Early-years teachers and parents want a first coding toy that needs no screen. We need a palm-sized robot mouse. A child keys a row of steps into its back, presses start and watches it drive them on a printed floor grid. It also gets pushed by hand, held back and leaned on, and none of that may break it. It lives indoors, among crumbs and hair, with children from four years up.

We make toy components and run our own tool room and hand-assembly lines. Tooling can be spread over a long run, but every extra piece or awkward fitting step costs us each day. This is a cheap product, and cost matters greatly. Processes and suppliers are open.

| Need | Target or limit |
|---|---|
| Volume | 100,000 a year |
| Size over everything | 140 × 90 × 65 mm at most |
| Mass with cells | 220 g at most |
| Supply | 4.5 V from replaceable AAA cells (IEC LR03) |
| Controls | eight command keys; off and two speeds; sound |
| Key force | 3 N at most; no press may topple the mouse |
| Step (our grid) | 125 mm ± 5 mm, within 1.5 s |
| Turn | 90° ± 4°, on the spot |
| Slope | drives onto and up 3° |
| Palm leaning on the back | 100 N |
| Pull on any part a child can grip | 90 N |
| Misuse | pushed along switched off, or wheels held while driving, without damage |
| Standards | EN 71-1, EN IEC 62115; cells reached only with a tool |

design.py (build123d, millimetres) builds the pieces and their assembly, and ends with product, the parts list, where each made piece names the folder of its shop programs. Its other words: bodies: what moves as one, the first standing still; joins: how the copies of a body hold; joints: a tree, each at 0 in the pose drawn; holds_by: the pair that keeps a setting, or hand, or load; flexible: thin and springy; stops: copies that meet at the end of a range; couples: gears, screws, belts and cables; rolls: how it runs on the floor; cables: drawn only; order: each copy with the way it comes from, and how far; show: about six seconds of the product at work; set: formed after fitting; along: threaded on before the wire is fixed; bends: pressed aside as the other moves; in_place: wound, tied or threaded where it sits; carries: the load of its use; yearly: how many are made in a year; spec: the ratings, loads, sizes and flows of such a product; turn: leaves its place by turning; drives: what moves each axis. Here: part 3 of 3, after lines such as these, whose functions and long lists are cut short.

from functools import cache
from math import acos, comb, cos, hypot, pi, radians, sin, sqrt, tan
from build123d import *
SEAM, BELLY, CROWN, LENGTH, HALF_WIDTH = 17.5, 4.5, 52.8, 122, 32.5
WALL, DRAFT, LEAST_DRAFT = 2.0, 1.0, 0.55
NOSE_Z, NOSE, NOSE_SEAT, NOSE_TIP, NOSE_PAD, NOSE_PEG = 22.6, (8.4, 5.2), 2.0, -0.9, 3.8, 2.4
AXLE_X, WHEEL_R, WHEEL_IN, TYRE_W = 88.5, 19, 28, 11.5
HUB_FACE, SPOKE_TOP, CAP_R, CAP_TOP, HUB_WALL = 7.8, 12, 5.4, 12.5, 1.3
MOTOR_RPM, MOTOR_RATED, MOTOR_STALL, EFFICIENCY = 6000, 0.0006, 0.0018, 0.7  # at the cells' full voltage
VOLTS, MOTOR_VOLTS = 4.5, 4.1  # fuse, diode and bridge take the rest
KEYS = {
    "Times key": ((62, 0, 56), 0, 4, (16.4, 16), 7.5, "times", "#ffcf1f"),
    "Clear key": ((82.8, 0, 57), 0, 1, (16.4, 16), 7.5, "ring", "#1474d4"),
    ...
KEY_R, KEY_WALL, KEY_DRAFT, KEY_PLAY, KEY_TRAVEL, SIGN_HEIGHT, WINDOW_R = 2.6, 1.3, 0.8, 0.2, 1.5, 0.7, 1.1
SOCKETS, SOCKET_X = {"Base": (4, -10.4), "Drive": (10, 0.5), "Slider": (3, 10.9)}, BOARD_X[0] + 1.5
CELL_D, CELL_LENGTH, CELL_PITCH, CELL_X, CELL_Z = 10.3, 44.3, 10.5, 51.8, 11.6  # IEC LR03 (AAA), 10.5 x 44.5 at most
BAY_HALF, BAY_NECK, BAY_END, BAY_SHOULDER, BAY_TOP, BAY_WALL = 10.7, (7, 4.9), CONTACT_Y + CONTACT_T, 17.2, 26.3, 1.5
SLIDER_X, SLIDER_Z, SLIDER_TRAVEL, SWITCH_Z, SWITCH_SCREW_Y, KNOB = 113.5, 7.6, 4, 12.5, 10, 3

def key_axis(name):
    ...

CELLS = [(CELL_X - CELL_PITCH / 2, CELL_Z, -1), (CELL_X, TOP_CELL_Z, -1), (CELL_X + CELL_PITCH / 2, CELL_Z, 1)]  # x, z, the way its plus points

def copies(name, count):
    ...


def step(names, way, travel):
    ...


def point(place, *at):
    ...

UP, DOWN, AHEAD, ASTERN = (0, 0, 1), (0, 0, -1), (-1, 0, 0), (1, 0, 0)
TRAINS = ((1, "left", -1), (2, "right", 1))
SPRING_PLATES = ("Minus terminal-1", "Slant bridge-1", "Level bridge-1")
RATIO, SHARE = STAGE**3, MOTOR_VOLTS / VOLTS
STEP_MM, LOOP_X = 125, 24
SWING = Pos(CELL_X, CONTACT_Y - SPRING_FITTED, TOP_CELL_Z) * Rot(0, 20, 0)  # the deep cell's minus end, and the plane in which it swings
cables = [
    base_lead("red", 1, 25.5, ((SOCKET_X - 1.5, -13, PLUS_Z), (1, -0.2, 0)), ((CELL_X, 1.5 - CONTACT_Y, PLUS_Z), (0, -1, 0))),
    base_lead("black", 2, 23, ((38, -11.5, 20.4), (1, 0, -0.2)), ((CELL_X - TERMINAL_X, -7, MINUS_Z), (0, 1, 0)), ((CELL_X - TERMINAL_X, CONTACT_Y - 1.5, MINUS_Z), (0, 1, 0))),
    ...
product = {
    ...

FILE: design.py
    "drives": [{"joint": f"{name} wheel", "by": [f"Motor-{n}", f"Motor shaft-{n}"], "rated": round(MOTOR_RATED * SHARE * RATIO * EFFICIENCY, 3), "peak": round(MOTOR_STALL * SHARE * RATIO * EFFICIENCY, 3),
                "speed": round(MOTOR_RPM * SHARE * 6 / RATIO), "brake": False} for n, name, side in TRAINS],
    "rolls": {"along": list(AHEAD), "wheels": [[f"{name} wheel", f"Tyre-{n}"] for n, name, side in TRAINS]},
    "carries": [{"on": ["Back shell-1"], "newtons": 100}],  # a child leans on it
    "cables": cables,
    "order": [
        {"group": "head", "steps": [
            {"put": ["Head shell-1"]},
            step(["Left ear-1", "Right ear-1"], UP, 20),
            step(["Nose-1"], AHEAD, 12)]},
        *[group for n, name, side in TRAINS for group in (
            {"group": f"{name} motor", "steps": [{"put": [f"Motor-{n}", f"Motor shaft-{n}"]}, step([f"Pinion-{n}"], (0, side, 0), 12)]},
            {"group": f"{name} axle", "steps": [{"put": [f"Half axle-{n}"]}, step([f"Output gear-{n}"], (0, -side, 0), 14), step([f"Clutch-{n}"], (0, -side, 0), 14)]},
            {"group": f"{name} wheel", "steps": [{"put": [f"Hub-{n}"]}, step([f"Tyre-{n}"], (0, side, 0), 16)]})],
        {"group": "drive", "steps": [
            {"put": ["Gear frame-1"]},
            *[move for n, name, side in TRAINS for move in (
                step([f"Gear pin-{n}"], (0, side, 0), 15),
                step([f"@{name} motor"], UP, 30))],
            *[move for n, name, side in TRAINS for move in (
                step([f"Encoder gear-{n}"], (0, side, 0), 15),
                step([f"Wheel sensor-{n}"], UP, 12),
                step([f"Cluster gear-{n}"], (0, side, 0), 15),
                step([f"@{name} axle"], (0, side, 0), 18),
                step([f"Gear cover-{n}"], (0, side, 0), 34),
                step([f"Case screw-{2 * n - 1}", f"Case screw-{2 * n}"], (0, side, 0), 22),
                step([f"@{name} wheel"], (0, side, 0), 15))]]},
        {"group": "mat", "steps": [{"put": ["Key mat-1"]}, step(copies("Contact pill", 8), DOWN, 6)]},  # the pills lie in the mat's mould
        {"group": "board", "steps": [{"put": ["Board-1"]}, step([f"{name} socket-1" for name in SOCKETS], DOWN, 6), step(["@mat"], UP, 8)]},
        {"group": "back", "steps": [
            {"put": ["Back shell-1"]},
            *[{"put": [f"{name}-1"], "path": [tuple(key_axis(name) * -14), (0, 0, -35)]} for name in KEYS],
            step(["Key guide-1"], DOWN, 35),
            step(["@board"], DOWN, 35),
            step(copies("Board screw", 3), DOWN, 35)]},
        *[{"group": f"contact {n}", "steps": [{"put": [plate]}, step([f"Cell spring-{n}"], (0, cell[2], 0), 6)]} for n, plate, cell in zip((1, 2, 3), SPRING_PLATES, CELLS)],
        {"put": ["Lower shell-1"]},
        *[step([name], DOWN, 32) for name in ("Plus terminal-1", "@contact 2", "@contact 1", "@contact 3")],
        {"put": ["Ribbon-1"], "in_place": "threaded"},
        step(["Door insert-1"], UP, 28),
        step(copies("Skid", 2), DOWN, 8),
        step(copies("Skid screw", 2), UP, 32),
        step(["Speaker-1"], UP, 25),
        step(copies("Speaker screw", 2), UP, 28),
        step(["Slider-1"], UP, 30),
        step(["Slide switch-1", "Switch knob-1"], UP, 28),
        step(copies("Switch screw", 2), UP, 28),
        step(copies("Cheek panel", 2), UP, 22),
        step(["@drive"], UP, 40),
        step(copies("Drive screw", 2), UP, 35),
        step(["@back"], UP, 50),
        step(copies("Shell screw", 6)[2:], DOWN, 40),
        step([f"{name} plug-1" for name in SOCKETS], AHEAD, 45),
        step(["@head"], AHEAD, 45),
        step(copies("Shell screw", 2), DOWN, 40),
        # the deep cell goes in aslant, minus end first, onto its spring; its plus end then swings up past the free lower spring at that end
        {"put": ["Cell-2"], "turn": {"at": point(SWING, 0, 0, 1.9), "axis": tuple(Plane(SWING).x_dir), "angle": 25}, "path": [(1.6, -3.5, -3.8), (1.6, 0, -4), (0, 0, -22)]},
        step(["Cell-1"], DOWN, 20),
        step(["Cell-3"], DOWN, 20),
        # screw and retainer come captive in the door, and the screw draws the door shut
        step(["Screw retainer-1"], DOWN, 10),
        {"put": ["Battery door-1"], "turn": {"at": [CELL_X + BAY_HALF + 1.9, 0, BELLY + WALL], "axis": [0, 1, 0], "angle": -12}, "path": [(-3, 0, -0.6), (0, 0, -12)]},
        step(["Door screw-1"], DOWN, 14),
    ],
    "show": [
        {"move": {"power": SLIDER_TRAVEL / 2}, "seconds": 0.3},
        *[{"move": {name.lower(): travel}, "seconds": 0.15} for name in ("Clear key", "Plus key", "Times key", "Left key", "Right key", "Reverse key", "Sound key", "Equals key") for travel in (KEY_TRAVEL, 0)],
        {"move": {"roll": STEP_MM}, "seconds": 1.2},
        {"move": {"roll": 2 * STEP_MM}, "seconds": 1.2},
        {"move": {"roll": STEP_MM}, "seconds": 1.2},
    ],
    "spec": {
        "grams": 198,
        "size": [LENGTH - NOSE_TIP, 2 * (WHEEL_IN + CAP_TOP), 58],
        "volts": VOLTS,
    },
}
